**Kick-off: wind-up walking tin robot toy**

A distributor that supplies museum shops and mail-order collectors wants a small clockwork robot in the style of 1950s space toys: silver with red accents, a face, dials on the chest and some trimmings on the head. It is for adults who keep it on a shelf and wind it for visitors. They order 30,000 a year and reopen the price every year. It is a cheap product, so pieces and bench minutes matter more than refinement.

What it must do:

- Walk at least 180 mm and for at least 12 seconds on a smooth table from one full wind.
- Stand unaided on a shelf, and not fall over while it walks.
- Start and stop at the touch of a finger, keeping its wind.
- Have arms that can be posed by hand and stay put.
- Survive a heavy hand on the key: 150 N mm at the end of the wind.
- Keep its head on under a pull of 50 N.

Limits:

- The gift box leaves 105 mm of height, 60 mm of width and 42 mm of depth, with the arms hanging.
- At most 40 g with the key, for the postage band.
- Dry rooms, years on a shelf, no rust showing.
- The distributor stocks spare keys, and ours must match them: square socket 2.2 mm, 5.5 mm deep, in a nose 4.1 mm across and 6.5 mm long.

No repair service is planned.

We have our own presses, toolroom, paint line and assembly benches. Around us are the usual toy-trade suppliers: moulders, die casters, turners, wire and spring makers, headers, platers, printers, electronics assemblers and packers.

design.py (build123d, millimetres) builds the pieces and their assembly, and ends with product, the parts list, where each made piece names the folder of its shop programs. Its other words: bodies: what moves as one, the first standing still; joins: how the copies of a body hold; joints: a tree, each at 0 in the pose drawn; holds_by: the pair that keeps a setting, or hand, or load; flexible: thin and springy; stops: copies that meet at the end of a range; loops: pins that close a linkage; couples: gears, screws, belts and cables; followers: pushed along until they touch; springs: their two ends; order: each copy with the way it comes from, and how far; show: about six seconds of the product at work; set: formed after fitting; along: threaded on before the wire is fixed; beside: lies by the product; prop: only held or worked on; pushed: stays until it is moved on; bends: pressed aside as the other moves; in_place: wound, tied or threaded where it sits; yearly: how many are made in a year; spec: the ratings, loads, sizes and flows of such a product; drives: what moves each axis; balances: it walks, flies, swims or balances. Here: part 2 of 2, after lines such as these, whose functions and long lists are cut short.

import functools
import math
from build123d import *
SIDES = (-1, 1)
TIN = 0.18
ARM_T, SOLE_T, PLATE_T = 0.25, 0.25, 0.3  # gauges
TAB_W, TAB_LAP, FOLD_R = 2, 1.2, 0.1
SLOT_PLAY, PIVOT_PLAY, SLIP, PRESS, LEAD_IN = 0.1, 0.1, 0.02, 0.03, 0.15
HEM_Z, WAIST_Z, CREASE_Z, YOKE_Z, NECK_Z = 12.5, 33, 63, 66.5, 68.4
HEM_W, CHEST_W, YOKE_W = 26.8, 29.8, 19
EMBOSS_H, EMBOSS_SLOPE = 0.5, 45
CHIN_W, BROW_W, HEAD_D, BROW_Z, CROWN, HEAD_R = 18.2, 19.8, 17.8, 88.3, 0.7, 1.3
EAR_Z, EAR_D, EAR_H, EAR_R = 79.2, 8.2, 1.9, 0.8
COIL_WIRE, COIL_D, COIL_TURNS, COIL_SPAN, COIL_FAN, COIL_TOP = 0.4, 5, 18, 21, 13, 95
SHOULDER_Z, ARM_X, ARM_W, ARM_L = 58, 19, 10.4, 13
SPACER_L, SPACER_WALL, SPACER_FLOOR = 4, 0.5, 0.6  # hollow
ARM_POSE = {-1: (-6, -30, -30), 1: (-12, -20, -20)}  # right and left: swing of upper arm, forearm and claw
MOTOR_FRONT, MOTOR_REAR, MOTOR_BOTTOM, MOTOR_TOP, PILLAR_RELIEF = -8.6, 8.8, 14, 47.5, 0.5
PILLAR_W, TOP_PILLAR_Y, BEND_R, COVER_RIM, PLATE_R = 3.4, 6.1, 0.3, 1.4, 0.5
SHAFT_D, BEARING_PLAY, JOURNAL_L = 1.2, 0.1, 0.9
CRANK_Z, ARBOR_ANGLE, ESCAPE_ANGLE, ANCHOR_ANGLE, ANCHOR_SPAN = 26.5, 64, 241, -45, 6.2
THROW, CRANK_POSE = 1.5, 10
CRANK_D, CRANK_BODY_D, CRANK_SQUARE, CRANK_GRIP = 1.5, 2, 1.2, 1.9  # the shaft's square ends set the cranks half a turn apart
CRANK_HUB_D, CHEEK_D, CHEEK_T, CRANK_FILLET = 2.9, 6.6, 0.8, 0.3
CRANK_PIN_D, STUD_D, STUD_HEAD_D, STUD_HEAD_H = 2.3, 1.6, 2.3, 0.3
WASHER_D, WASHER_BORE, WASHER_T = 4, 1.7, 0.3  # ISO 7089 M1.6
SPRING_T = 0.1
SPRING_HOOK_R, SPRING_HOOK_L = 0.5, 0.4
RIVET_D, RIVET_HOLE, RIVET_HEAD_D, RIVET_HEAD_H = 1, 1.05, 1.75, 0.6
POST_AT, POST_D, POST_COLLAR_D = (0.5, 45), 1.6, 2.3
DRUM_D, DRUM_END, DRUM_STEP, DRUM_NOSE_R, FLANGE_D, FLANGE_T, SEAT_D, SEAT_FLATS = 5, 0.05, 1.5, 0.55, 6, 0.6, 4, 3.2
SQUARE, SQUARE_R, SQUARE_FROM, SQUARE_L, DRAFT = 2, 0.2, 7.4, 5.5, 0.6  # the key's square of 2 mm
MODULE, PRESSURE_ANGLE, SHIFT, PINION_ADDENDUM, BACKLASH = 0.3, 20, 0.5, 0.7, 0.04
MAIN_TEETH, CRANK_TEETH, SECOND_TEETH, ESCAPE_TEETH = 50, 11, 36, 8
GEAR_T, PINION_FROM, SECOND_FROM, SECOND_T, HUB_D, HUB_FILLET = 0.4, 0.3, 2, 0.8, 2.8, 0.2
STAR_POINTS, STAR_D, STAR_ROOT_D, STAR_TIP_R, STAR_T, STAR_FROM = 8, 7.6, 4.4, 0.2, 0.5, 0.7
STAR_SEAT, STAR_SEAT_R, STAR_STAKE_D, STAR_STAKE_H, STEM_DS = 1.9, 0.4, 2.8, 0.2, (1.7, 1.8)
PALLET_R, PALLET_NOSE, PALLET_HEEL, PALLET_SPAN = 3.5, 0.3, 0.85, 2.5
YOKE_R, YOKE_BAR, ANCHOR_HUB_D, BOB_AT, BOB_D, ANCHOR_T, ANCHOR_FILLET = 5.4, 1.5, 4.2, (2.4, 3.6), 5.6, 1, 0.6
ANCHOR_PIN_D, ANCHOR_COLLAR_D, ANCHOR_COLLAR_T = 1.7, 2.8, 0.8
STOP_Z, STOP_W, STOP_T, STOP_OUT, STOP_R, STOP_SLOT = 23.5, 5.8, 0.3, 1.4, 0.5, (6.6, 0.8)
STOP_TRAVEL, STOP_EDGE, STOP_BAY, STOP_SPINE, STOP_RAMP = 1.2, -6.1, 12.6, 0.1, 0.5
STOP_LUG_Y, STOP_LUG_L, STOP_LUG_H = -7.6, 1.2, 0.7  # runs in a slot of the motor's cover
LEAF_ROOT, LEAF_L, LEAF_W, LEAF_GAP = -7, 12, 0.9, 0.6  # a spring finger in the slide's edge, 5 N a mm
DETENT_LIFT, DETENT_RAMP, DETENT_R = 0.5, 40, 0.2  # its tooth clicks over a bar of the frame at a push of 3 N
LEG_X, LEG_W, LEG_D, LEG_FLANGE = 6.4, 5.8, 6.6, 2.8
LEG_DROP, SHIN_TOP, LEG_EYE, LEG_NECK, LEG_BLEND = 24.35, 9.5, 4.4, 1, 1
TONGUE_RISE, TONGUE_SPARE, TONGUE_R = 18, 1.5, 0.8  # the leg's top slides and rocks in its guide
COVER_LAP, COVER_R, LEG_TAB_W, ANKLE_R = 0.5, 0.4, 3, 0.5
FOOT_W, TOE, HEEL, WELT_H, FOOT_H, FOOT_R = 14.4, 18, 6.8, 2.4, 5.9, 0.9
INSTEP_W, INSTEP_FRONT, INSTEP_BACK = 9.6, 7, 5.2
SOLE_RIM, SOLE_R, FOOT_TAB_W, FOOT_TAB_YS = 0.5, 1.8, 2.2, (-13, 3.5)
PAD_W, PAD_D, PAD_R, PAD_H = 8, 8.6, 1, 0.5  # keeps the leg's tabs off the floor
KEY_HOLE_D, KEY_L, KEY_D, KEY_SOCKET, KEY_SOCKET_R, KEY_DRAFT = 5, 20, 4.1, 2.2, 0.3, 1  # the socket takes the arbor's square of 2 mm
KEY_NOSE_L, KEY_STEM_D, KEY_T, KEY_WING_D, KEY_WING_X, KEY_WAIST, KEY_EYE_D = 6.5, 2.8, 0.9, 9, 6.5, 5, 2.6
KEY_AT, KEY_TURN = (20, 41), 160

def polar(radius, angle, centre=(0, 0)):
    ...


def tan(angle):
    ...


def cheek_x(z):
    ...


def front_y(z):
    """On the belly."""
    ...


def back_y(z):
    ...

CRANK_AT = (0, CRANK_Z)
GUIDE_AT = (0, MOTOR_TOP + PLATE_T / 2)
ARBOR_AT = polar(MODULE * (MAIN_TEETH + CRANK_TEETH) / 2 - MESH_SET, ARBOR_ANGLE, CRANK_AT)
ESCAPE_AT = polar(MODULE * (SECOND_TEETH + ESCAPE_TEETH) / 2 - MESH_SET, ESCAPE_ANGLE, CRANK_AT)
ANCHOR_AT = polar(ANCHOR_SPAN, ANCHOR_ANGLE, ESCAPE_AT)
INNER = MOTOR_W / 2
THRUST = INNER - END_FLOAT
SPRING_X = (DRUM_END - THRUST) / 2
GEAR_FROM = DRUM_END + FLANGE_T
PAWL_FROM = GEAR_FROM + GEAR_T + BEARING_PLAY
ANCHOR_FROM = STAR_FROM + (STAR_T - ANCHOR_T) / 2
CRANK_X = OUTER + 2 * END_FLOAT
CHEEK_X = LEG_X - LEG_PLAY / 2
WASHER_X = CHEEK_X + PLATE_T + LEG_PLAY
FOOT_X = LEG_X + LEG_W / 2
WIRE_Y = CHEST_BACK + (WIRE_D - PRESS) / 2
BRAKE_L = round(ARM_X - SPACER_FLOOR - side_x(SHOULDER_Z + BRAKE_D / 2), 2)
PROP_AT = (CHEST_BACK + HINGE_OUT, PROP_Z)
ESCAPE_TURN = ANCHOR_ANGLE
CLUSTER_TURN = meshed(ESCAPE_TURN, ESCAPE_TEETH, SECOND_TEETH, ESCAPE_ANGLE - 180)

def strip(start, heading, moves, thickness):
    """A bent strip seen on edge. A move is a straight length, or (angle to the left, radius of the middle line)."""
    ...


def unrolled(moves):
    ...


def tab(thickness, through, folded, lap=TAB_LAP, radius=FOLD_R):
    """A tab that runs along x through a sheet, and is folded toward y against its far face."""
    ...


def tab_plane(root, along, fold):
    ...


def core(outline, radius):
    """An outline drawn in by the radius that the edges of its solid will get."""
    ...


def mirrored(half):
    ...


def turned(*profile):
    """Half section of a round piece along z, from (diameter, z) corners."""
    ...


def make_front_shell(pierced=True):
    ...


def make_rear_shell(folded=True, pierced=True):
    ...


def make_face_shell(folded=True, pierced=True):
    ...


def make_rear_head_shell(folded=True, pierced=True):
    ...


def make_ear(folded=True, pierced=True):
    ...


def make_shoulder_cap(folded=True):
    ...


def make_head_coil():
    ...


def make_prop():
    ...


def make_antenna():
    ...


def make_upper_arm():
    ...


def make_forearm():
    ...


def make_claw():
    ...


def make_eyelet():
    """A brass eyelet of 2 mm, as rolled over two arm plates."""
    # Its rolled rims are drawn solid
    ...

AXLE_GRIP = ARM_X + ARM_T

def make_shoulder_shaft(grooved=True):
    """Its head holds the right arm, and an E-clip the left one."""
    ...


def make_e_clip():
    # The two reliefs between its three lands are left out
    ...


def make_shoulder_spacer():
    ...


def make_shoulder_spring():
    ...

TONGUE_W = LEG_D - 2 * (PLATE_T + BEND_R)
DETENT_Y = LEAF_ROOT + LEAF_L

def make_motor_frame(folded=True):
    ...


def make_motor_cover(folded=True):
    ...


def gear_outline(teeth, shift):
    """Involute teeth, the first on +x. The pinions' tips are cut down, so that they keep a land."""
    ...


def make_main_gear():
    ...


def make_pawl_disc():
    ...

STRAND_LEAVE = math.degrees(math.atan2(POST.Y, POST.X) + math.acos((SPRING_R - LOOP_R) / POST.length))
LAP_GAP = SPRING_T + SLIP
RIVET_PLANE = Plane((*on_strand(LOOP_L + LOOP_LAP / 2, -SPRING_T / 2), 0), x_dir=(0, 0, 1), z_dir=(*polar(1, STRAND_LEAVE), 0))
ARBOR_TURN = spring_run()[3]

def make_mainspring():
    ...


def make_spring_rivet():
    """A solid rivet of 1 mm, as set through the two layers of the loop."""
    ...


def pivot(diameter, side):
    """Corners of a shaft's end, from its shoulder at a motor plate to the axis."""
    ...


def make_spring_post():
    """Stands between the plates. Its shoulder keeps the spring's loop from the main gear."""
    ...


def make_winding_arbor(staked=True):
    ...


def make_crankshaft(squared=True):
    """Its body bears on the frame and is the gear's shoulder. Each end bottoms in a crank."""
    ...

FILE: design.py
def make_crank(staked=True):
    """Hub, cheek and pin in one casting. The leg runs between the cheek and a washer, which is staked against the pin's shoulder."""
    stock = STUD_HEAD_H * (STUD_HEAD_D / STUD_D) ** 2
    with BuildPart() as crank:
        with BuildSketch(Plane.XY.offset(CHEEK_X)), Locations((THROW, 0)):
            Circle(CHEEK_D / 2)
        extrude(amount=-CHEEK_T)
        with BuildSketch(Plane.XY.offset(CHEEK_X - CHEEK_T)):
            Circle(CRANK_HUB_D / 2)
        extrude(amount=CRANK_X + CHEEK_T - CHEEK_X, taper=2 * DRAFT)
        fillet(crank.faces().filter_by(Plane.XY).sort_by(Axis.Z)[1].inner_wires()[0].edges(), CRANK_FILLET)
        # Socket for the shaft's square
        with BuildSketch(Plane.XY.offset(CRANK_X)):
            Circle((CRANK_D - PRESS) / 2)
            Rectangle(CRANK_SQUARE - PRESS, CRANK_SQUARE - PRESS, mode=Mode.INTERSECT)
        extrude(amount=CRANK_GRIP, mode=Mode.SUBTRACT)
        # Pin, stud and head
        for level, diameter, length in ((CHEEK_X, CRANK_PIN_D, WASHER_X - CHEEK_X), (WASHER_X, STUD_D, WASHER_T),
                                        (WASHER_X + WASHER_T, *((STUD_HEAD_D, STUD_HEAD_H) if staked else (STUD_D, stock)))):
            with BuildSketch(Plane.XY.offset(level)), Locations((THROW, 0)):
                Circle(diameter / 2)
            extrude(amount=length)
    return crank.part


def make_washer():
    with BuildPart() as washer:
        Cylinder(WASHER_D / 2, WASHER_T, align=(Align.CENTER, Align.CENTER, Align.MIN))
        Hole(WASHER_BORE / 2)
    return washer.part


def make_crank_gear():
    """The crank's pinion and the second gear, in one moulding."""
    with BuildPart() as gear:
        with BuildSketch(Plane.XY.offset(PINION_FROM)):
            add(gear_outline(CRANK_TEETH, SHIFT))
        extrude(amount=SECOND_FROM - PINION_FROM)
        with BuildSketch(Plane.XY.offset(SECOND_FROM)):
            add(gear_outline(SECOND_TEETH, -SHIFT))
        extrude(amount=SECOND_T)
        with BuildSketch(Plane.XY.offset(SECOND_FROM + SECOND_T)):
            Circle(HUB_D / 2)
        extrude(amount=THRUST - SECOND_FROM - SECOND_T)
        fillet(gear.faces().filter_by(Plane.XY).sort_by(Axis.Z)[-2].inner_wires()[0].edges(), HUB_FILLET)
        Hole((CRANK_D - PRESS) / 2)
    return gear.part


def make_escape_pinion(staked=True):
    """Pinion, square seat and both pivots in one casting. The seat's end is staked over the star wheel."""
    with BuildPart() as pinion:
        with BuildSketch(Plane.XY.offset(STAR_FROM + STAR_T)):
            add(gear_outline(ESCAPE_TEETH, SHIFT))
        extrude(amount=THRUST - STAR_FROM - STAR_T)
        revolve(turned(*pivot(SHAFT_D, -1)[::-1], (STEM_DS[0], -THRUST), (STEM_DS[1], STAR_FROM), (SHAFT_D, STAR_FROM), *pivot(SHAFT_D, 1)[1:]), Axis.Z)
        with BuildSketch(Plane.XY.offset(STAR_FROM + STAR_T)) as seat:
            RectangleRounded(STAR_SEAT, STAR_SEAT, STAR_SEAT_R)
        stock = STAR_STAKE_H * (STAR_STAKE_D**2 - STEM_DS[1] ** 2) / (seat.sketch.area * 4 / math.pi - STEM_DS[1] ** 2)
        extrude(amount=-STAR_T - (0 if staked else stock))
        if staked:
            with BuildSketch(Plane.XY.offset(STAR_FROM)):
                Circle(STAR_STAKE_D / 2)
            extrude(amount=-STAR_STAKE_H)
    return pinion.part


def make_star_wheel():
    with BuildPart() as star:
        with BuildSketch() as outline:
            Polygon(*(polar((STAR_ROOT_D if k % 2 else STAR_D) / 2, 180 * k / STAR_POINTS) for k in range(2 * STAR_POINTS)), align=None)
            fillet(outline.vertices(), STAR_TIP_R)
            RectangleRounded(STAR_SEAT + 2 * SLIP, STAR_SEAT + 2 * SLIP, STAR_SEAT_R + SLIP, mode=Mode.SUBTRACT)
        extrude(amount=STAR_T)
    return star.part


def make_anchor():
    """Two round pallets that span two and a half points of the star wheel, and a bob whose inertia sets the pace."""
    star, reach = (-ANCHOR_SPAN, 0), PALLET_SPAN * 180 / STAR_POINTS
    with BuildPart() as anchor:
        with BuildSketch():
            Circle(ANCHOR_HUB_D / 2)
            with Locations(BOB_AT):
                Circle(BOB_D / 2)
            add(strip(polar(YOKE_R, -reach, star), 90 - reach, [(2 * reach, YOKE_R)], YOKE_BAR))
            for angle in (-reach, reach):
                nose, heel = polar(PALLET_R, angle, star), polar(YOKE_R, angle, star)
                lean = 90 + math.degrees(math.asin((PALLET_HEEL - PALLET_NOSE) / (YOKE_R - PALLET_R)))
                Polygon(polar(PALLET_NOSE, angle + lean, nose), polar(PALLET_NOSE, angle - lean, nose),
                        polar(PALLET_HEEL, angle - lean, heel), polar(PALLET_HEEL, angle + lean, heel), align=None)
                for centre, radius in ((nose, PALLET_NOSE), (heel, PALLET_HEEL)):
                    with Locations(centre):
                        Circle(radius)
            offset(amount=ANCHOR_FILLET)
            offset(amount=-ANCHOR_FILLET)
            Circle((ANCHOR_PIN_D - PRESS) / 2, mode=Mode.SUBTRACT)
        extrude(amount=ANCHOR_T)
    return anchor.part


def make_anchor_pin():
    with BuildPart() as pin:
        revolve(turned(*pivot(SHAFT_D, -1)[::-1], (ANCHOR_PIN_D, -THRUST), (ANCHOR_PIN_D, THRUST), *pivot(SHAFT_D, 1)), Axis.Z)
        with BuildSketch(Plane.XY.offset(ANCHOR_FROM + ANCHOR_T)):
            Circle(ANCHOR_COLLAR_D / 2)
        extrude(amount=ANCHOR_COLLAR_T)
    return pin.part


STOP_SIDE = INNER - SLIP


def make_stop_slide():
    """Lies flat, as it stands in the robot when the motor may run. The bay in its left edge clears the gears; pushed back, the bay's front edge
    lies over the star wheel's points. It has 0.3 of play between the plates, and its finger presses it against the cover."""
    nose, tail, half = front_y(STOP_Z) - STOP_OUT, back_y(STOP_Z) + SLOT_PLAY, STOP_W / 2
    runner = MOTOR_FRONT - STOP_TRAVEL - PLATE_T
    tooth = INNER + DETENT_LIFT + DETENT_R * (1 / math.cos(math.radians(DETENT_RAMP)) - 1)
    flank = (tooth - half) / tan(DETENT_RAMP)
    leaf_end = DETENT_Y + flank + LEAF_GAP
    with BuildPart() as slide:
        with BuildSketch() as outline:
            Polygon((half, nose), (half, runner - STOP_RAMP), (STOP_SIDE, runner), (STOP_SIDE, MOTOR_REAR), (half, MOTOR_REAR + STOP_RAMP), (half, tail),
                    (-half, tail), (-half, DETENT_Y + flank), (-tooth, DETENT_Y), (-half, DETENT_Y - flank), (-half, nose), align=None)
            fillet(outline.vertices().group_by(Axis.Y)[0] + outline.vertices().group_by(Axis.Y)[-1], STOP_R)
            fillet(outline.vertices().sort_by(Axis.X)[0], DETENT_R)
            with Locations((STOP_SIDE, STOP_LUG_Y)):
                Rectangle(STOP_LUG_H, STOP_LUG_L, align=(Align.MIN, Align.CENTER))
            with Locations((STOP_SPINE, STOP_EDGE)):
                Rectangle(STOP_W, STOP_BAY, align=Align.MIN, mode=Mode.SUBTRACT)
            # The cuts that free the finger
            with Locations((LEAF_W + LEAF_GAP / 2 - half, (LEAF_ROOT + leaf_end) / 2)):
                SlotOverall(leaf_end - LEAF_ROOT, LEAF_GAP, rotation=90, mode=Mode.SUBTRACT)
            with Locations((LEAF_W + LEAF_GAP / 2 - half, leaf_end)):
                Rectangle(STOP_W, LEAF_GAP, align=Align.MAX, mode=Mode.SUBTRACT)
        extrude(amount=STOP_T / 2, both=True)
    return slide.part


# ---------------------------------------------------------------- legs: x points outward from the foot's middle, z = 0 on the sole's top

LEG_FOOT = PAD_H
SHIN_Z = LEG_DROP - SHIN_TOP
TONGUE_Z = LEG_DROP + TONGUE_RISE
LEG_TOP = LEG_DROP + GUIDE_AT[1] - CRANK_Z + THROW + TONGUE_SPARE
FLANGE_TOPS = {-1: SHIN_Z, 1: TONGUE_Z}  # one flange runs up to the tongue; the other edge is cut back for the winding arbor


def leg_web():
    """The flat of a leg, as (y, z): shin, crank eye, neck, and the tongue that runs in the guide."""
    shin = TONGUE_W / 2
    with BuildSketch() as web:
        Polygon((shin, LEG_FOOT), (shin, LEG_TOP), (-shin, LEG_TOP), (-shin, TONGUE_Z), (-LEG_NECK, TONGUE_Z - 2 * LEG_BLEND),
                (-LEG_NECK, LEG_DROP + 3 * LEG_BLEND), (-LEG_EYE / 2, LEG_DROP + LEG_BLEND),
                (-LEG_EYE / 2, SHIN_Z + 4 * LEG_BLEND), (-shin, SHIN_Z + LEG_BLEND), (-shin, LEG_FOOT), align=None)
        fillet(web.vertices().group_by(Axis.Y)[-1], TONGUE_R)
        with Locations((0, LEG_DROP)):
            Circle((CRANK_PIN_D + BEARING_PLAY) / 2, mode=Mode.SUBTRACT)
    return web.sketch


def make_leg(folded=True):
    web_x = PLATE_T / 2 - LEG_W / 2
    with BuildPart() as leg:
        extrude(Plane.YZ.offset(web_x) * leg_web(), PLATE_T / 2, both=True)
        for side, top in FLANGE_TOPS.items():
            plane = tab_plane((web_x, side * (LEG_D / 2 - PLATE_T - BEND_R), (LEG_FOOT + top) / 2), (0, side, 0), (1, 0, 0))
            extrude(plane * strip((0, 0), 0, [(90, BEND_R + PLATE_T / 2), LEG_FLANGE - PLATE_T - BEND_R], PLATE_T), (top - LEG_FOOT) / 2, both=True)
        extrude(tab_plane((web_x, 0, LEG_FOOT), (0, 0, -1), (1, 0, 0)) * tab(PLATE_T, SOLE_T, folded, radius=PLATE_T / 2), LEG_TAB_W / 2, both=True)
    return leg.part


COVER_FLANGE = LEG_W - LEG_FLANGE + COVER_LAP - COVER_R - TIN
COVER_TAB_MOVES = [LEG_FLANGE - COVER_LAP - PLATE_T - BEND_R, (90, PLATE_T + BEND_R + TIN / 2), TAB_LAP]
COVER_TAB_Z = SHIN_Z - TAB_W


def make_leg_cover(folded=True):
    web_x, middle = LEG_W / 2 - TIN / 2, (LEG_FOOT + SHIN_Z) / 2
    with BuildPart() as cover:
        corner = (90, COVER_R + TIN / 2)
        section = strip((LEG_FLANGE - COVER_LAP - LEG_W / 2, -(LEG_D + TIN) / 2), 0, [COVER_FLANGE, corner, LEG_D - 2 * COVER_R, corner, COVER_FLANGE], TIN)
        extrude(Plane.XY.offset(middle) * section, (SHIN_Z - LEG_FOOT) / 2, both=True)
        for side in SIDES:
            plane = tab_plane((LEG_FLANGE - COVER_LAP - LEG_W / 2, side * (LEG_D + TIN) / 2, COVER_TAB_Z), (-1, 0, 0), (0, -side, 0))
            extrude(plane * strip((0, 0), 0, COVER_TAB_MOVES if folded else [unrolled(COVER_TAB_MOVES)], TIN), TAB_W / 2, both=True)
        extrude(tab_plane((web_x, 0, LEG_FOOT), (0, 0, -1), (-1, 0, 0)) * tab(TIN, SOLE_T, folded), LEG_TAB_W / 2, both=True)
    return cover.part


@functools.cache
def foot_form(inset=0):
    """A foot as one solid, a wedge toward the toe; with inset = TIN, the room in it."""
    below = -4 * FOOT_R
    with BuildPart() as foot:
        extrude(Plane.XZ * core(mirrored([(FOOT_W / 2, below), (FOOT_W / 2, WELT_H), (INSTEP_W / 2, FOOT_H)]), FOOT_R), TOE, both=True)
        side_view = [(HEEL, below), (HEEL, WELT_H), (INSTEP_BACK, FOOT_H), (-INSTEP_FRONT, FOOT_H), (-TOE, WELT_H), (-TOE, below)]
        extrude(Plane.YZ * core(side_view, FOOT_R), FOOT_W, both=True, mode=Mode.INTERSECT)
        offset(amount=FOOT_R - inset)
        split(bisect_by=Plane.XY)
    return foot.part


# Tabs of a foot shell: the place on the outside of its rim, and the way inward
FOOT_TABS = [((side * FOOT_W / 2, y), 90 + 90 * side) for side in SIDES for y in FOOT_TAB_YS] + [((0, -TOE), 90)]
ANKLE_HOLE = (LEG_W + 4 * SLOT_PLAY, LEG_D + 2 * TIN + 4 * SLOT_PLAY)


def make_foot_shell(folded=True, pierced=True):
    with BuildPart() as shell:
        add(foot_form())
        add(foot_form(TIN), mode=Mode.SUBTRACT)
        for place, way in FOOT_TABS:
            extrude(tab_plane((*polar(TIN / 2, way, place), 0), (0, 0, -1), (*polar(1, way), 0)) * tab(TIN, SOLE_T, folded), FOOT_TAB_W / 2, both=True)
        if pierced:
            with BuildSketch(Plane.XY.offset(FOOT_H)):
                RectangleRounded(*ANKLE_HOLE, ANKLE_R)
            extrude(amount=1, both=True, mode=Mode.SUBTRACT)
    return shell.part


def sole_outline():
    with BuildSketch() as sole:
        with Locations((0, (HEEL - TOE) / 2)):
            RectangleRounded(FOOT_W + 2 * SOLE_RIM, TOE + HEEL + 2 * SOLE_RIM, SOLE_R)
        with Locations(*(Location(polar(TIN + SLOT_PLAY / 2, way, place), way) for place, way in FOOT_TABS)):
            Rectangle(2 * SOLE_RIM, FOOT_TAB_W + 4 * SLOT_PLAY, align=(Align.MAX, Align.CENTER), mode=Mode.SUBTRACT)
    return sole.sketch


def sole_slots():
    with BuildSketch() as slots, GridLocations(LEG_W - PLATE_T, 0, 2, 1):
        Rectangle(PLATE_T + SLOT_PLAY, LEG_TAB_W + SLOT_PLAY)
    return slots.sketch


def make_sole():
    with BuildPart() as sole:
        extrude(sole_outline(), -SOLE_T)
        for level, mode in ((0, Mode.ADD), (-SOLE_T, Mode.SUBTRACT)):
            with BuildSketch(Plane.XY.offset(level)):
                RectangleRounded(PAD_W + 2 * PAD_H, PAD_D + 2 * PAD_H, PAD_R + PAD_H)
            extrude(amount=PAD_H, taper=EMBOSS_SLOPE, mode=mode)
        extrude(sole_slots(), 2 * PAD_H, mode=Mode.SUBTRACT)
    return sole.part


# ---------------------------------------------------------------- key

def key_socket():
    with BuildPart() as socket:
        with BuildSketch(Plane.XZ.offset(KEY_L)):
            RectangleRounded(KEY_SOCKET, KEY_SOCKET, KEY_SOCKET_R)
        extrude(amount=-SQUARE_L, taper=KEY_DRAFT)
    return socket.part


def make_key():
    """Two wings about the origin, and the stem along -y."""
    with BuildPart() as key:
        with BuildSketch() as bow:
            Rectangle(2 * KEY_WING_X, KEY_WAIST)
            with GridLocations(2 * KEY_WING_X, 0, 2, 1):
                Circle(KEY_WING_D / 2)
            fillet(bow.vertices().filter_by_position(Axis.X, -KEY_WING_X, KEY_WING_X).filter_by(lambda corner: abs(corner.Y) > SLIP), KEY_T)
            with GridLocations(2 * KEY_WING_X, 0, 2, 1):
                Circle(KEY_EYE_D / 2, mode=Mode.SUBTRACT)
        extrude(amount=KEY_T / 2, both=True)
        with BuildSketch():
            Polygon((0, -KEY_L), (KEY_D / 2, -KEY_L), (KEY_D / 2, KEY_NOSE_L - KEY_L), (KEY_STEM_D / 2, KEY_NOSE_L + KEY_T - KEY_L),
                    (KEY_STEM_D / 2, 0), (0, KEY_STEM_D / 2), align=None)
        revolve(axis=Axis.Y)
        add(key_socket(), mode=Mode.SUBTRACT)
    return key.part


# ---------------------------------------------------------------- places

def across(centre, x=0, turn=0):
    """The place of a piece whose z lies along the robot's x, at (y, z) and turned about that line."""
    return Plane.YZ.location * Location((*centre, x), turn)


def outward(centre, x, side, turn=0):
    """The same with z pointing out of the robot's right (-1) or left (1) side."""
    return across(centre, side * x, turn) * Rot(0, 90 - 90 * side, 0)


def crank_pin(side):
    return polar(THROW, CRANK_POSE + 90 * side, CRANK_AT)


def leg_way(side):
    return (Vector(0, *GUIDE_AT) - Vector(0, *crank_pin(side))).normalized()


def foot_place(side):
    return Plane(Vector(side * FOOT_X, *crank_pin(side)) - leg_way(side) * LEG_DROP, x_dir=(1, 0, 0), z_dir=leg_way(side)).location


def leg_place(side):
    return foot_place(side) * Rot(0, 0, 90 - 90 * side)


def arm_pivot(side, link):
    """Shoulder (0), elbow (1) or wrist (2), as (y, z)."""
    return (0, SHOULDER_Z) if link == 0 else polar(ARM_L, ARM_POSE[side][link - 1] - 90, arm_pivot(side, link - 1))


def arm_place(side, link, plates):
    return outward(arm_pivot(side, link), ARM_X + plates * ARM_T, side, ARM_POSE[side][link])


EAR_PLACE = Plane((cheek_x(EAR_Z), 0, EAR_Z), x_dir=(0, 1, 0), z_dir=(BROW_Z - NECK_Z, 0, (CHIN_W - BROW_W) / 2)).location

KEY_TILT = math.degrees(math.atan((KEY_D - KEY_STEM_D) / 2 / (KEY_L - KEY_NOSE_L)))
KEY_ROLL = math.degrees(math.atan((KEY_STEM_D - KEY_T) / 2 / (KEY_WING_X + KEY_WING_D / 2)))
KEY_PLACE = Pos(*KEY_AT, KEY_STEM_D / 2 + SLOT_PLAY / 2) * Rot(0, 0, KEY_TURN) * Rot(-KEY_TILT, KEY_ROLL, 0)

if __name__ == "__main__":
    ear, cap, eyelet, spacer = make_ear(), make_shoulder_cap(), make_eyelet(), make_shoulder_spacer()
    crank, washer = make_crank(), make_washer()
    upper_arm, forearm, claw, spring = make_upper_arm(), make_forearm(), make_claw(), make_shoulder_spring()
    leg, leg_cover, foot_shell, sole = make_leg(), make_leg_cover(), make_foot_shell(), make_sole()
    assembly = Compound(children=[
        make_front_shell(),  # Front shell-1
        make_rear_shell(),  # Rear shell-1
        make_face_shell(),  # Face shell-1
        make_rear_head_shell(),  # Rear head shell-1
        *[Rot(0, 0, 90 - 90 * side) * EAR_PLACE * ear for side in SIDES],  # Ear
        make_head_coil(),  # Head coil-1
        Pos(0, WIRE_Y, 0) * make_antenna(),  # Antenna-1
        Pos(0, *PROP_AT) * make_prop(),  # Prop-1
        across((0, SHOULDER_Z)) * make_shoulder_shaft(),  # Shoulder shaft-1
        across((0, SHOULDER_Z), AXLE_GRIP) * make_e_clip(),  # E-clip-1
        *[outward((0, SHOULDER_Z), ARM_X - SPACER_L, side) * spacer for side in SIDES],  # Shoulder spacer
        *[outward((0, SHOULDER_Z), ARM_X - SPACER_FLOOR - BRAKE_L, side) * spring for side in SIDES],  # Shoulder spring
        *[arm_place(side, 0, 0) * upper_arm for side in SIDES],  # Upper arm
        *[arm_place(side, 0, 1) * cap for side in SIDES],  # Shoulder cap
        *[arm_place(side, 1, 1) * forearm for side in SIDES],  # Forearm
        *[arm_place(side, 2, 2) * claw for side in SIDES],  # Claw
        *[arm_place(side, link, link - 1) * eyelet for link in (1, 2) for side in SIDES],  # Eyelet
        across((0, 0)) * make_motor_frame(),  # Motor frame-1
        across((0, 0)) * make_motor_cover(),  # Motor cover-1
        across(ARBOR_AT, SPRING_X) * make_mainspring(),  # Mainspring-1
        across(ARBOR_AT, SPRING_X) * RIVET_PLANE.location * make_spring_rivet(),  # Spring rivet-1
        across(POST_AT) * make_spring_post(),  # Spring post-1
        across(ARBOR_AT, 0, ARBOR_TURN) * make_winding_arbor(),  # Winding arbor-1
        across(ARBOR_AT, GEAR_FROM + BEARING_PLAY / 2, ARBOR_TURN) * make_main_gear(),  # Main gear-1
        across(ARBOR_AT, PAWL_FROM, ARBOR_TURN) * make_pawl_disc(),  # Pawl disc-1
        across(CRANK_AT, 0, CRANK_POSE + 90) * make_crankshaft(),  # Crankshaft-1
        across(CRANK_AT, 0, CLUSTER_TURN) * make_crank_gear(),  # Crank gear-1
        across(ESCAPE_AT, 0, ESCAPE_TURN) * make_escape_pinion(),  # Escape pinion-1
        across(ESCAPE_AT, STAR_FROM, ESCAPE_TURN) * make_star_wheel(),  # Star wheel-1
        across(ANCHOR_AT, ANCHOR_FROM, ANCHOR_ANGLE) * make_anchor(),  # Anchor-1
        across(ANCHOR_AT) * make_anchor_pin(),  # Anchor pin-1
        Pos(0, 0, STOP_Z) * make_stop_slide(),  # Stop slide-1
        *[outward(CRANK_AT, 0, side, CRANK_POSE + 90) * crank for side in SIDES],  # Crank
        *[outward(crank_pin(side), WASHER_X, side) * washer for side in SIDES],  # Washer
        *[leg_place(side) * leg for side in SIDES],  # Leg
        *[leg_place(side) * leg_cover for side in SIDES],  # Leg cover
        *[foot_place(side) * foot_shell for side in SIDES],  # Foot shell
        *[foot_place(side) * sole for side in SIDES],  # Sole
        KEY_PLACE * make_key(),  # Key-1
    ])

SILVER, RED = "#c4c6ca paint", "#c8202a paint"
STEEL, BRASS, PIN_STEEL = "steel DC01", "brass C260", "cold-heading steel C10C"
X, BACK_X, Y, BACK_Y, UP = [1, 0, 0], [-1, 0, 0], [0, 1, 0], [0, -1, 0], [0, 0, 1]
HANDS = ((1, -1, "right"), (2, 1, "left"))  # number of the copy, side, name
ELBOW_FOLD, PROP_FOLD = 134, 175
LEG_SLANT = 6  # degrees, while a leg is hung


def made(name, material, finish, **words):
    return name, {"folder": name.lower().replace(" ", "_"), "material": material, "finish": finish, **words}


def hinge(name, on, moves, x, centre, **words):
    return {"name": name, "type": "hinge", "on": on, "moves": moves, "at": [x, *centre], "axis": X, **words}


def put(what, way=None, travel=20):
    return {"put": what.split(", "), **({"from": list(way), "travel": travel} if way else {})}


def hang_leg(hand, side):
    """Its tongue goes up into the guide at a slant, and the leg is then swung onto its crank pin."""
    way, axis = leg_way(side), Vector(side, 0, 0).cross(leg_way(side))
    slide = TONGUE_SPARE + THROW + side * THROW + 2 * PLATE_T
    return {"put": [f"@{hand} leg"], "turn": {"at": [side * (LEG_X + PLATE_T / 2), *GUIDE_AT], "axis": list(axis), "angle": LEG_SLANT},
            "path": [list(-way.rotate(Axis((0, 0, 0), axis), LEG_SLANT) * slide), [side * CHEST_W, 0, 0]]}


def elbow_range(side):
    bent = ARM_POSE[side][1] - ARM_POSE[side][0]
    return [-ELBOW_FOLD - bent, ELBOW_FOLD - bent]


product = {
    "name": "Wind-up walking tin robot toy",
    "yearly": 30000,
    "pieces": dict([
        made("Front shell", STEEL, SILVER), made("Rear shell", STEEL, SILVER, set=True),
        made("Face shell", STEEL, SILVER, set=True), made("Rear head shell", STEEL, SILVER, set=True), made("Ear", STEEL, RED, set=True),
        made("Head coil", "stainless steel 304", "stainless steel", flexible=True), made("Antenna", STEEL, "zinc steel"),
        made("Prop", "spring steel", "zinc steel", flexible=True), made("Shoulder spring", "spring steel", "steel"),
        made("Shoulder shaft", PIN_STEEL, "zinc steel"), made("Shoulder spacer", BRASS, "brass"), made("Shoulder cap", STEEL, RED, set=True),
        made("Upper arm", STEEL, SILVER), made("Forearm", STEEL, SILVER), made("Claw", STEEL, RED),
        ("Eyelet", {"bought": "brass eyelet (tubular rivet) 2 x 2, flange 3.6", "material": BRASS, "finish": "brass", "set": True}),
        ("E-clip", {"bought": "E-clip DIN 6799 1.2", "material": "spring steel", "finish": "blackened steel", "flexible": True}),
        made("Motor frame", STEEL, "zinc steel", set=True), made("Motor cover", STEEL, "zinc steel", set=True),
        ("Spring rivet", {"bought": f"RIVET {RIVET_D}x{SPRING_T + LAP_GAP:.2f}"}), made("Spring post", PIN_STEEL, "zinc steel"),
        made("Mainspring", "spring steel", "steel", flexible=True), made("Winding arbor", "zinc", "zinc", set=True),
        made("Main gear", BRASS, "brass"), made("Pawl disc", "spring steel", "steel", flexible=True),
        made("Crankshaft", PIN_STEEL, "zinc steel"), made("Crank gear", "acetal (POM)", "white plastic"),
        made("Escape pinion", "zinc", "zinc", set=True), made("Star wheel", STEEL, "zinc steel"),
        made("Anchor", BRASS, "brass"), made("Anchor pin", PIN_STEEL, "zinc steel"),
        made("Stop slide", "stainless spring steel 301", "stainless steel", flexible=True),
        made("Crank", "zinc", "zinc", set=True), ("Washer", {"bought": "plain washer ISO 7089 1.6", "material": STEEL, "finish": "zinc steel"}),
        made("Leg", STEEL, "blackened steel", set=True), made("Leg cover", STEEL, SILVER, set=True),
        made("Foot shell", STEEL, SILVER, set=True), made("Sole", STEEL, RED), made("Key", "zinc", "nickel"),
    ]),
    "bodies": {
        "torso": ["Rear shell-1"],
        "main gear": ["Main gear-1"],
        "arbor": ["Winding arbor-1", "Pawl disc-1"],
        "crank": ["Crankshaft-1", "Crank gear-1", "Crank-1", "Crank-2", "Washer-1", "Washer-2"],
        "star wheel": ["Escape pinion-1", "Star wheel-1"],
        "anchor": ["Anchor-1", "Anchor pin-1"],
        "stop": ["Stop slide-1"],
        "prop": ["Prop-1"],
        **{f"{hand} {link}": copies for n, side, hand in HANDS for link, copies in (
            ("leg", [f"Leg-{n}", f"Leg cover-{n}", f"Foot shell-{n}", f"Sole-{n}"]),
            ("upper arm", [f"Upper arm-{n}", f"Shoulder cap-{n}", f"Eyelet-{n}"]),
            ("forearm", [f"Forearm-{n}", f"Eyelet-{n + 2}"]),
            ("claw", [f"Claw-{n}"]))},
    },
    # Of the stakes, only those of arbor, pinion, cranks and rivet are upset ends. The eyelets are rolled, the antenna lies in two curled tabs,
    # and all other stakes and the caps' crimps are folded tabs
    "joins": [
        ["Rear shell-1", "Front shell-1", "stake"], ["Rear head shell-1", "Face shell-1", "stake"],
        ["Face shell-1", "Front shell-1", "stake"], ["Rear shell-1", "Antenna-1", "stake"],
        ["Motor frame-1", "Motor cover-1", "stake"], ["Motor frame-1", "Rear shell-1", "stake"], ["Motor cover-1", "Rear shell-1", "stake"],
        ["Winding arbor-1", "Pawl disc-1", "stake"], ["Crankshaft-1", "Crank gear-1", "press"],
        ["Escape pinion-1", "Star wheel-1", "stake"], ["Anchor pin-1", "Anchor-1", "press"],
        ["Spring rivet-1", "Mainspring-1", "stake"], ["E-clip-1", "Shoulder shaft-1", "snap"],
        *[join for n, side, hand in HANDS for join in (
            [f"Ear-{n}", "Face shell-1", "stake"], [f"Ear-{n}", "Rear head shell-1", "stake"],
            [f"Shoulder cap-{n}", f"Upper arm-{n}", "crimp"], [f"Eyelet-{n}", f"Upper arm-{n}", "stake"], [f"Eyelet-{n + 2}", f"Forearm-{n}", "stake"],
            ["Crankshaft-1", f"Crank-{n}", "press"], [f"Crank-{n}", f"Washer-{n}", "stake"],
            [f"Leg-{n}", f"Sole-{n}", "stake"], [f"Leg cover-{n}", f"Sole-{n}", "stake"], [f"Foot shell-{n}", f"Sole-{n}", "stake"])],
    ],
    "joints": [
        hinge("run", "torso", "main gear", GEAR_FROM, ARBOR_AT),
        hinge("wind", "main gear", "arbor", GEAR_FROM, ARBOR_AT),  # the pawls let it turn one way only, until the spring is tight
        hinge("crank", "torso", "crank", 0, CRANK_AT),
        hinge("escape", "torso", "star wheel", 0, ESCAPE_AT),
        hinge("anchor", "torso", "anchor", 0, ANCHOR_AT),
        {"name": "stop", "type": "slide", "on": "torso", "moves": "stop", "at": [0, 0, STOP_Z], "axis": Y, "range": [0, STOP_TRAVEL],
         "holds_by": ["Stop slide-1", "Motor frame-1"]},
        hinge("prop", "torso", "prop", 0, PROP_AT, range=[0, PROP_FOLD], holds_by=["Prop-1", "Motor cover-1"]),
        *[joint for n, side, hand in HANDS for joint in (
            hinge(f"{hand} hip", "crank", f"{hand} leg", side * LEG_X, crank_pin(side)),
            hinge(f"{hand} shoulder", "torso", f"{hand} upper arm", side * ARM_X, arm_pivot(side, 0), holds_by=[f"Shoulder spacer-{n}", f"Upper arm-{n}"]),
            hinge(f"{hand} elbow", f"{hand} upper arm", f"{hand} forearm", side * ARM_X, arm_pivot(side, 1), range=elbow_range(side),
                  holds_by=[f"Eyelet-{n}", f"Forearm-{n}"]),
            hinge(f"{hand} wrist", f"{hand} forearm", f"{hand} claw", side * ARM_X, arm_pivot(side, 2), holds_by=[f"Eyelet-{n + 2}", f"Claw-{n}"]))],
    ],
    "stops": [{"joint": "stop", "at": end, "between": ["Stop slide-1", "Motor cover-1"]} for end in (0, STOP_TRAVEL)]
    + [{"joint": "prop", "at": end, "between": ["Prop-1", "Rear shell-1"]} for end in (0, PROP_FOLD)],
    "loops": [{"type": "slot", "between": [f"{hand} leg", "torso"], "at": [side * LEG_X, *GUIDE_AT], "axis": X, "along": list(leg_way(side))}
              for n, side, hand in HANDS],
    "couples": [
        {"follows": "run", "drive": "crank", "ratio": -CRANK_TEETH / MAIN_TEETH, "between": ["Main gear-1", "Crank gear-1"]},
        {"follows": "escape", "drive": "crank", "ratio": -SECOND_TEETH / ESCAPE_TEETH, "between": ["Escape pinion-1", "Crank gear-1"]},
    ],
    "followers": [{"joint": "anchor", "between": ["Anchor-1", "Star wheel-1"], "pushed": True}],
    "bends": [["Pawl disc-1", "Main gear-1"], ["Stop slide-1", "Motor frame-1"], ["Prop-1", "Motor cover-1"]],
    "springs": [{"copy": "Mainspring-1", "from": ["torso", [SPRING_X, *POST_AT]],
                 "to": ["arbor", [SPRING_X, *polar(SPRING_HOOK_R, ARBOR_TURN + 90, polar(DRUM_STEP, ARBOR_TURN, ARBOR_AT))]]}],

    "order": [
        {"group": "spring", "steps": [put("Mainspring-1"), put("Spring rivet-1", [0, *polar(1, STRAND_LEAVE)])]},
        {"group": "arbor", "steps": [put("Main gear-1"), put("Pawl disc-1", X), put("Winding arbor-1", BACK_X), put("@spring", BACK_X)]},
        {"group": "crank", "steps": [put("Crankshaft-1"), put("Crank gear-1", X)]},
        {"group": "escape", "steps": [put("Escape pinion-1"), put("Star wheel-1", BACK_X)]},
        {"group": "anchor", "steps": [put("Anchor pin-1"), put("Anchor-1", BACK_X)]},
        {"group": "motor", "steps": [
            put("Motor frame-1"), put("Stop slide-1", X), put("@arbor", X), put("Spring post-1", X), put("@escape", X), put("@anchor", X), put("@crank", X),
            put("Motor cover-1", X), put("Crank-1", BACK_X), put("Crank-2", X),  # both cranks are pressed on in one stroke, along the shaft
            *[step for n, side, hand in HANDS for step in (
                {"group": f"{hand} leg", "steps": [put(f"Sole-{n}"), put(f"Leg-{n}", leg_way(side)),
                                                   put(f"Leg cover-{n}", leg_way(side), 50), put(f"Foot shell-{n}", leg_way(side), 50)]},
                hang_leg(hand, side), put(f"Washer-{n}", [side, 0, 0]))]]},  # staked on a forked anvil between plate and cheek
        {"group": "head", "steps": [put("Face shell-1"), put("Rear head shell-1", Y), put("Head coil-1", UP),
                                    put("Ear-1", EAR_PLACE.z_axis.direction.rotate(Axis.Z, 180)), put("Ear-2", EAR_PLACE.z_axis.direction)]},
        {"group": "front", "steps": [put("Front shell-1"), put("@head", UP)]},
        put("Rear shell-1"), put("Antenna-1", Y), put("@motor", BACK_Y, 40), put("@front", BACK_Y, 30),
        {"put": ["Prop-1"], "in_place": "opened"},  # spread by hand, it springs into its eyes
        *[{"group": f"{hand} arm", "steps": [put(f"Upper arm-{n}"), put(f"Forearm-{n}", [side, 0, 0]), put(f"Claw-{n}", [side, 0, 0]),
                                             put(f"Eyelet-{n}, Eyelet-{n + 2}", [side, 0, 0])]} for n, side, hand in HANDS],
        {"group": "axle", "steps": [put("@right arm"), put("Shoulder shaft-1", BACK_X, 50), put("Shoulder cap-1", BACK_X),
                                    put("Shoulder spacer-1", X, 50), put("Shoulder spring-1", X, 50)]},
        put("@axle", BACK_X, 50), put("Shoulder spring-2", X), put("Shoulder spacer-2", X), put("@left arm", X), put("E-clip-1", UP),
        put("Shoulder cap-2", X),  # two straight blades behind the arm fold its tabs
        put("Key-1", UP),
    ],
    "show": [
        {"move": {"stop": STOP_TRAVEL, "right shoulder": -120, "right elbow": -30, "right wrist": -20}, "seconds": 1},
        {"move": {"wind": 360}, "seconds": 1},
        {"move": {"stop": 0, "right shoulder": -50, "left shoulder": -30, "left elbow": -60, "left wrist": -20}, "seconds": 0.7},
        {"move": {"crank": 1080}, "seconds": 3.3, "steady": True},
    ],
    # The wound spring is the only supply: there are no cables, boards or sensors. Five turns of the key raise it from 2.3 to 6.2 N mm.
    # On a table it turns the crank through nearly all of that: 22 turns in about 16 s, each 10 mm forward.
    "drives": [{"joint": "run", "by": ["Mainspring-1", "Main gear-1"], "rated": 0.004, "peak": 0.0062, "speed": 110}],
    "beside": ["Key-1"],
    "balances": True,
    "spec": {"grams": 29.8, "size": [None, None, COIL_TOP]},
}
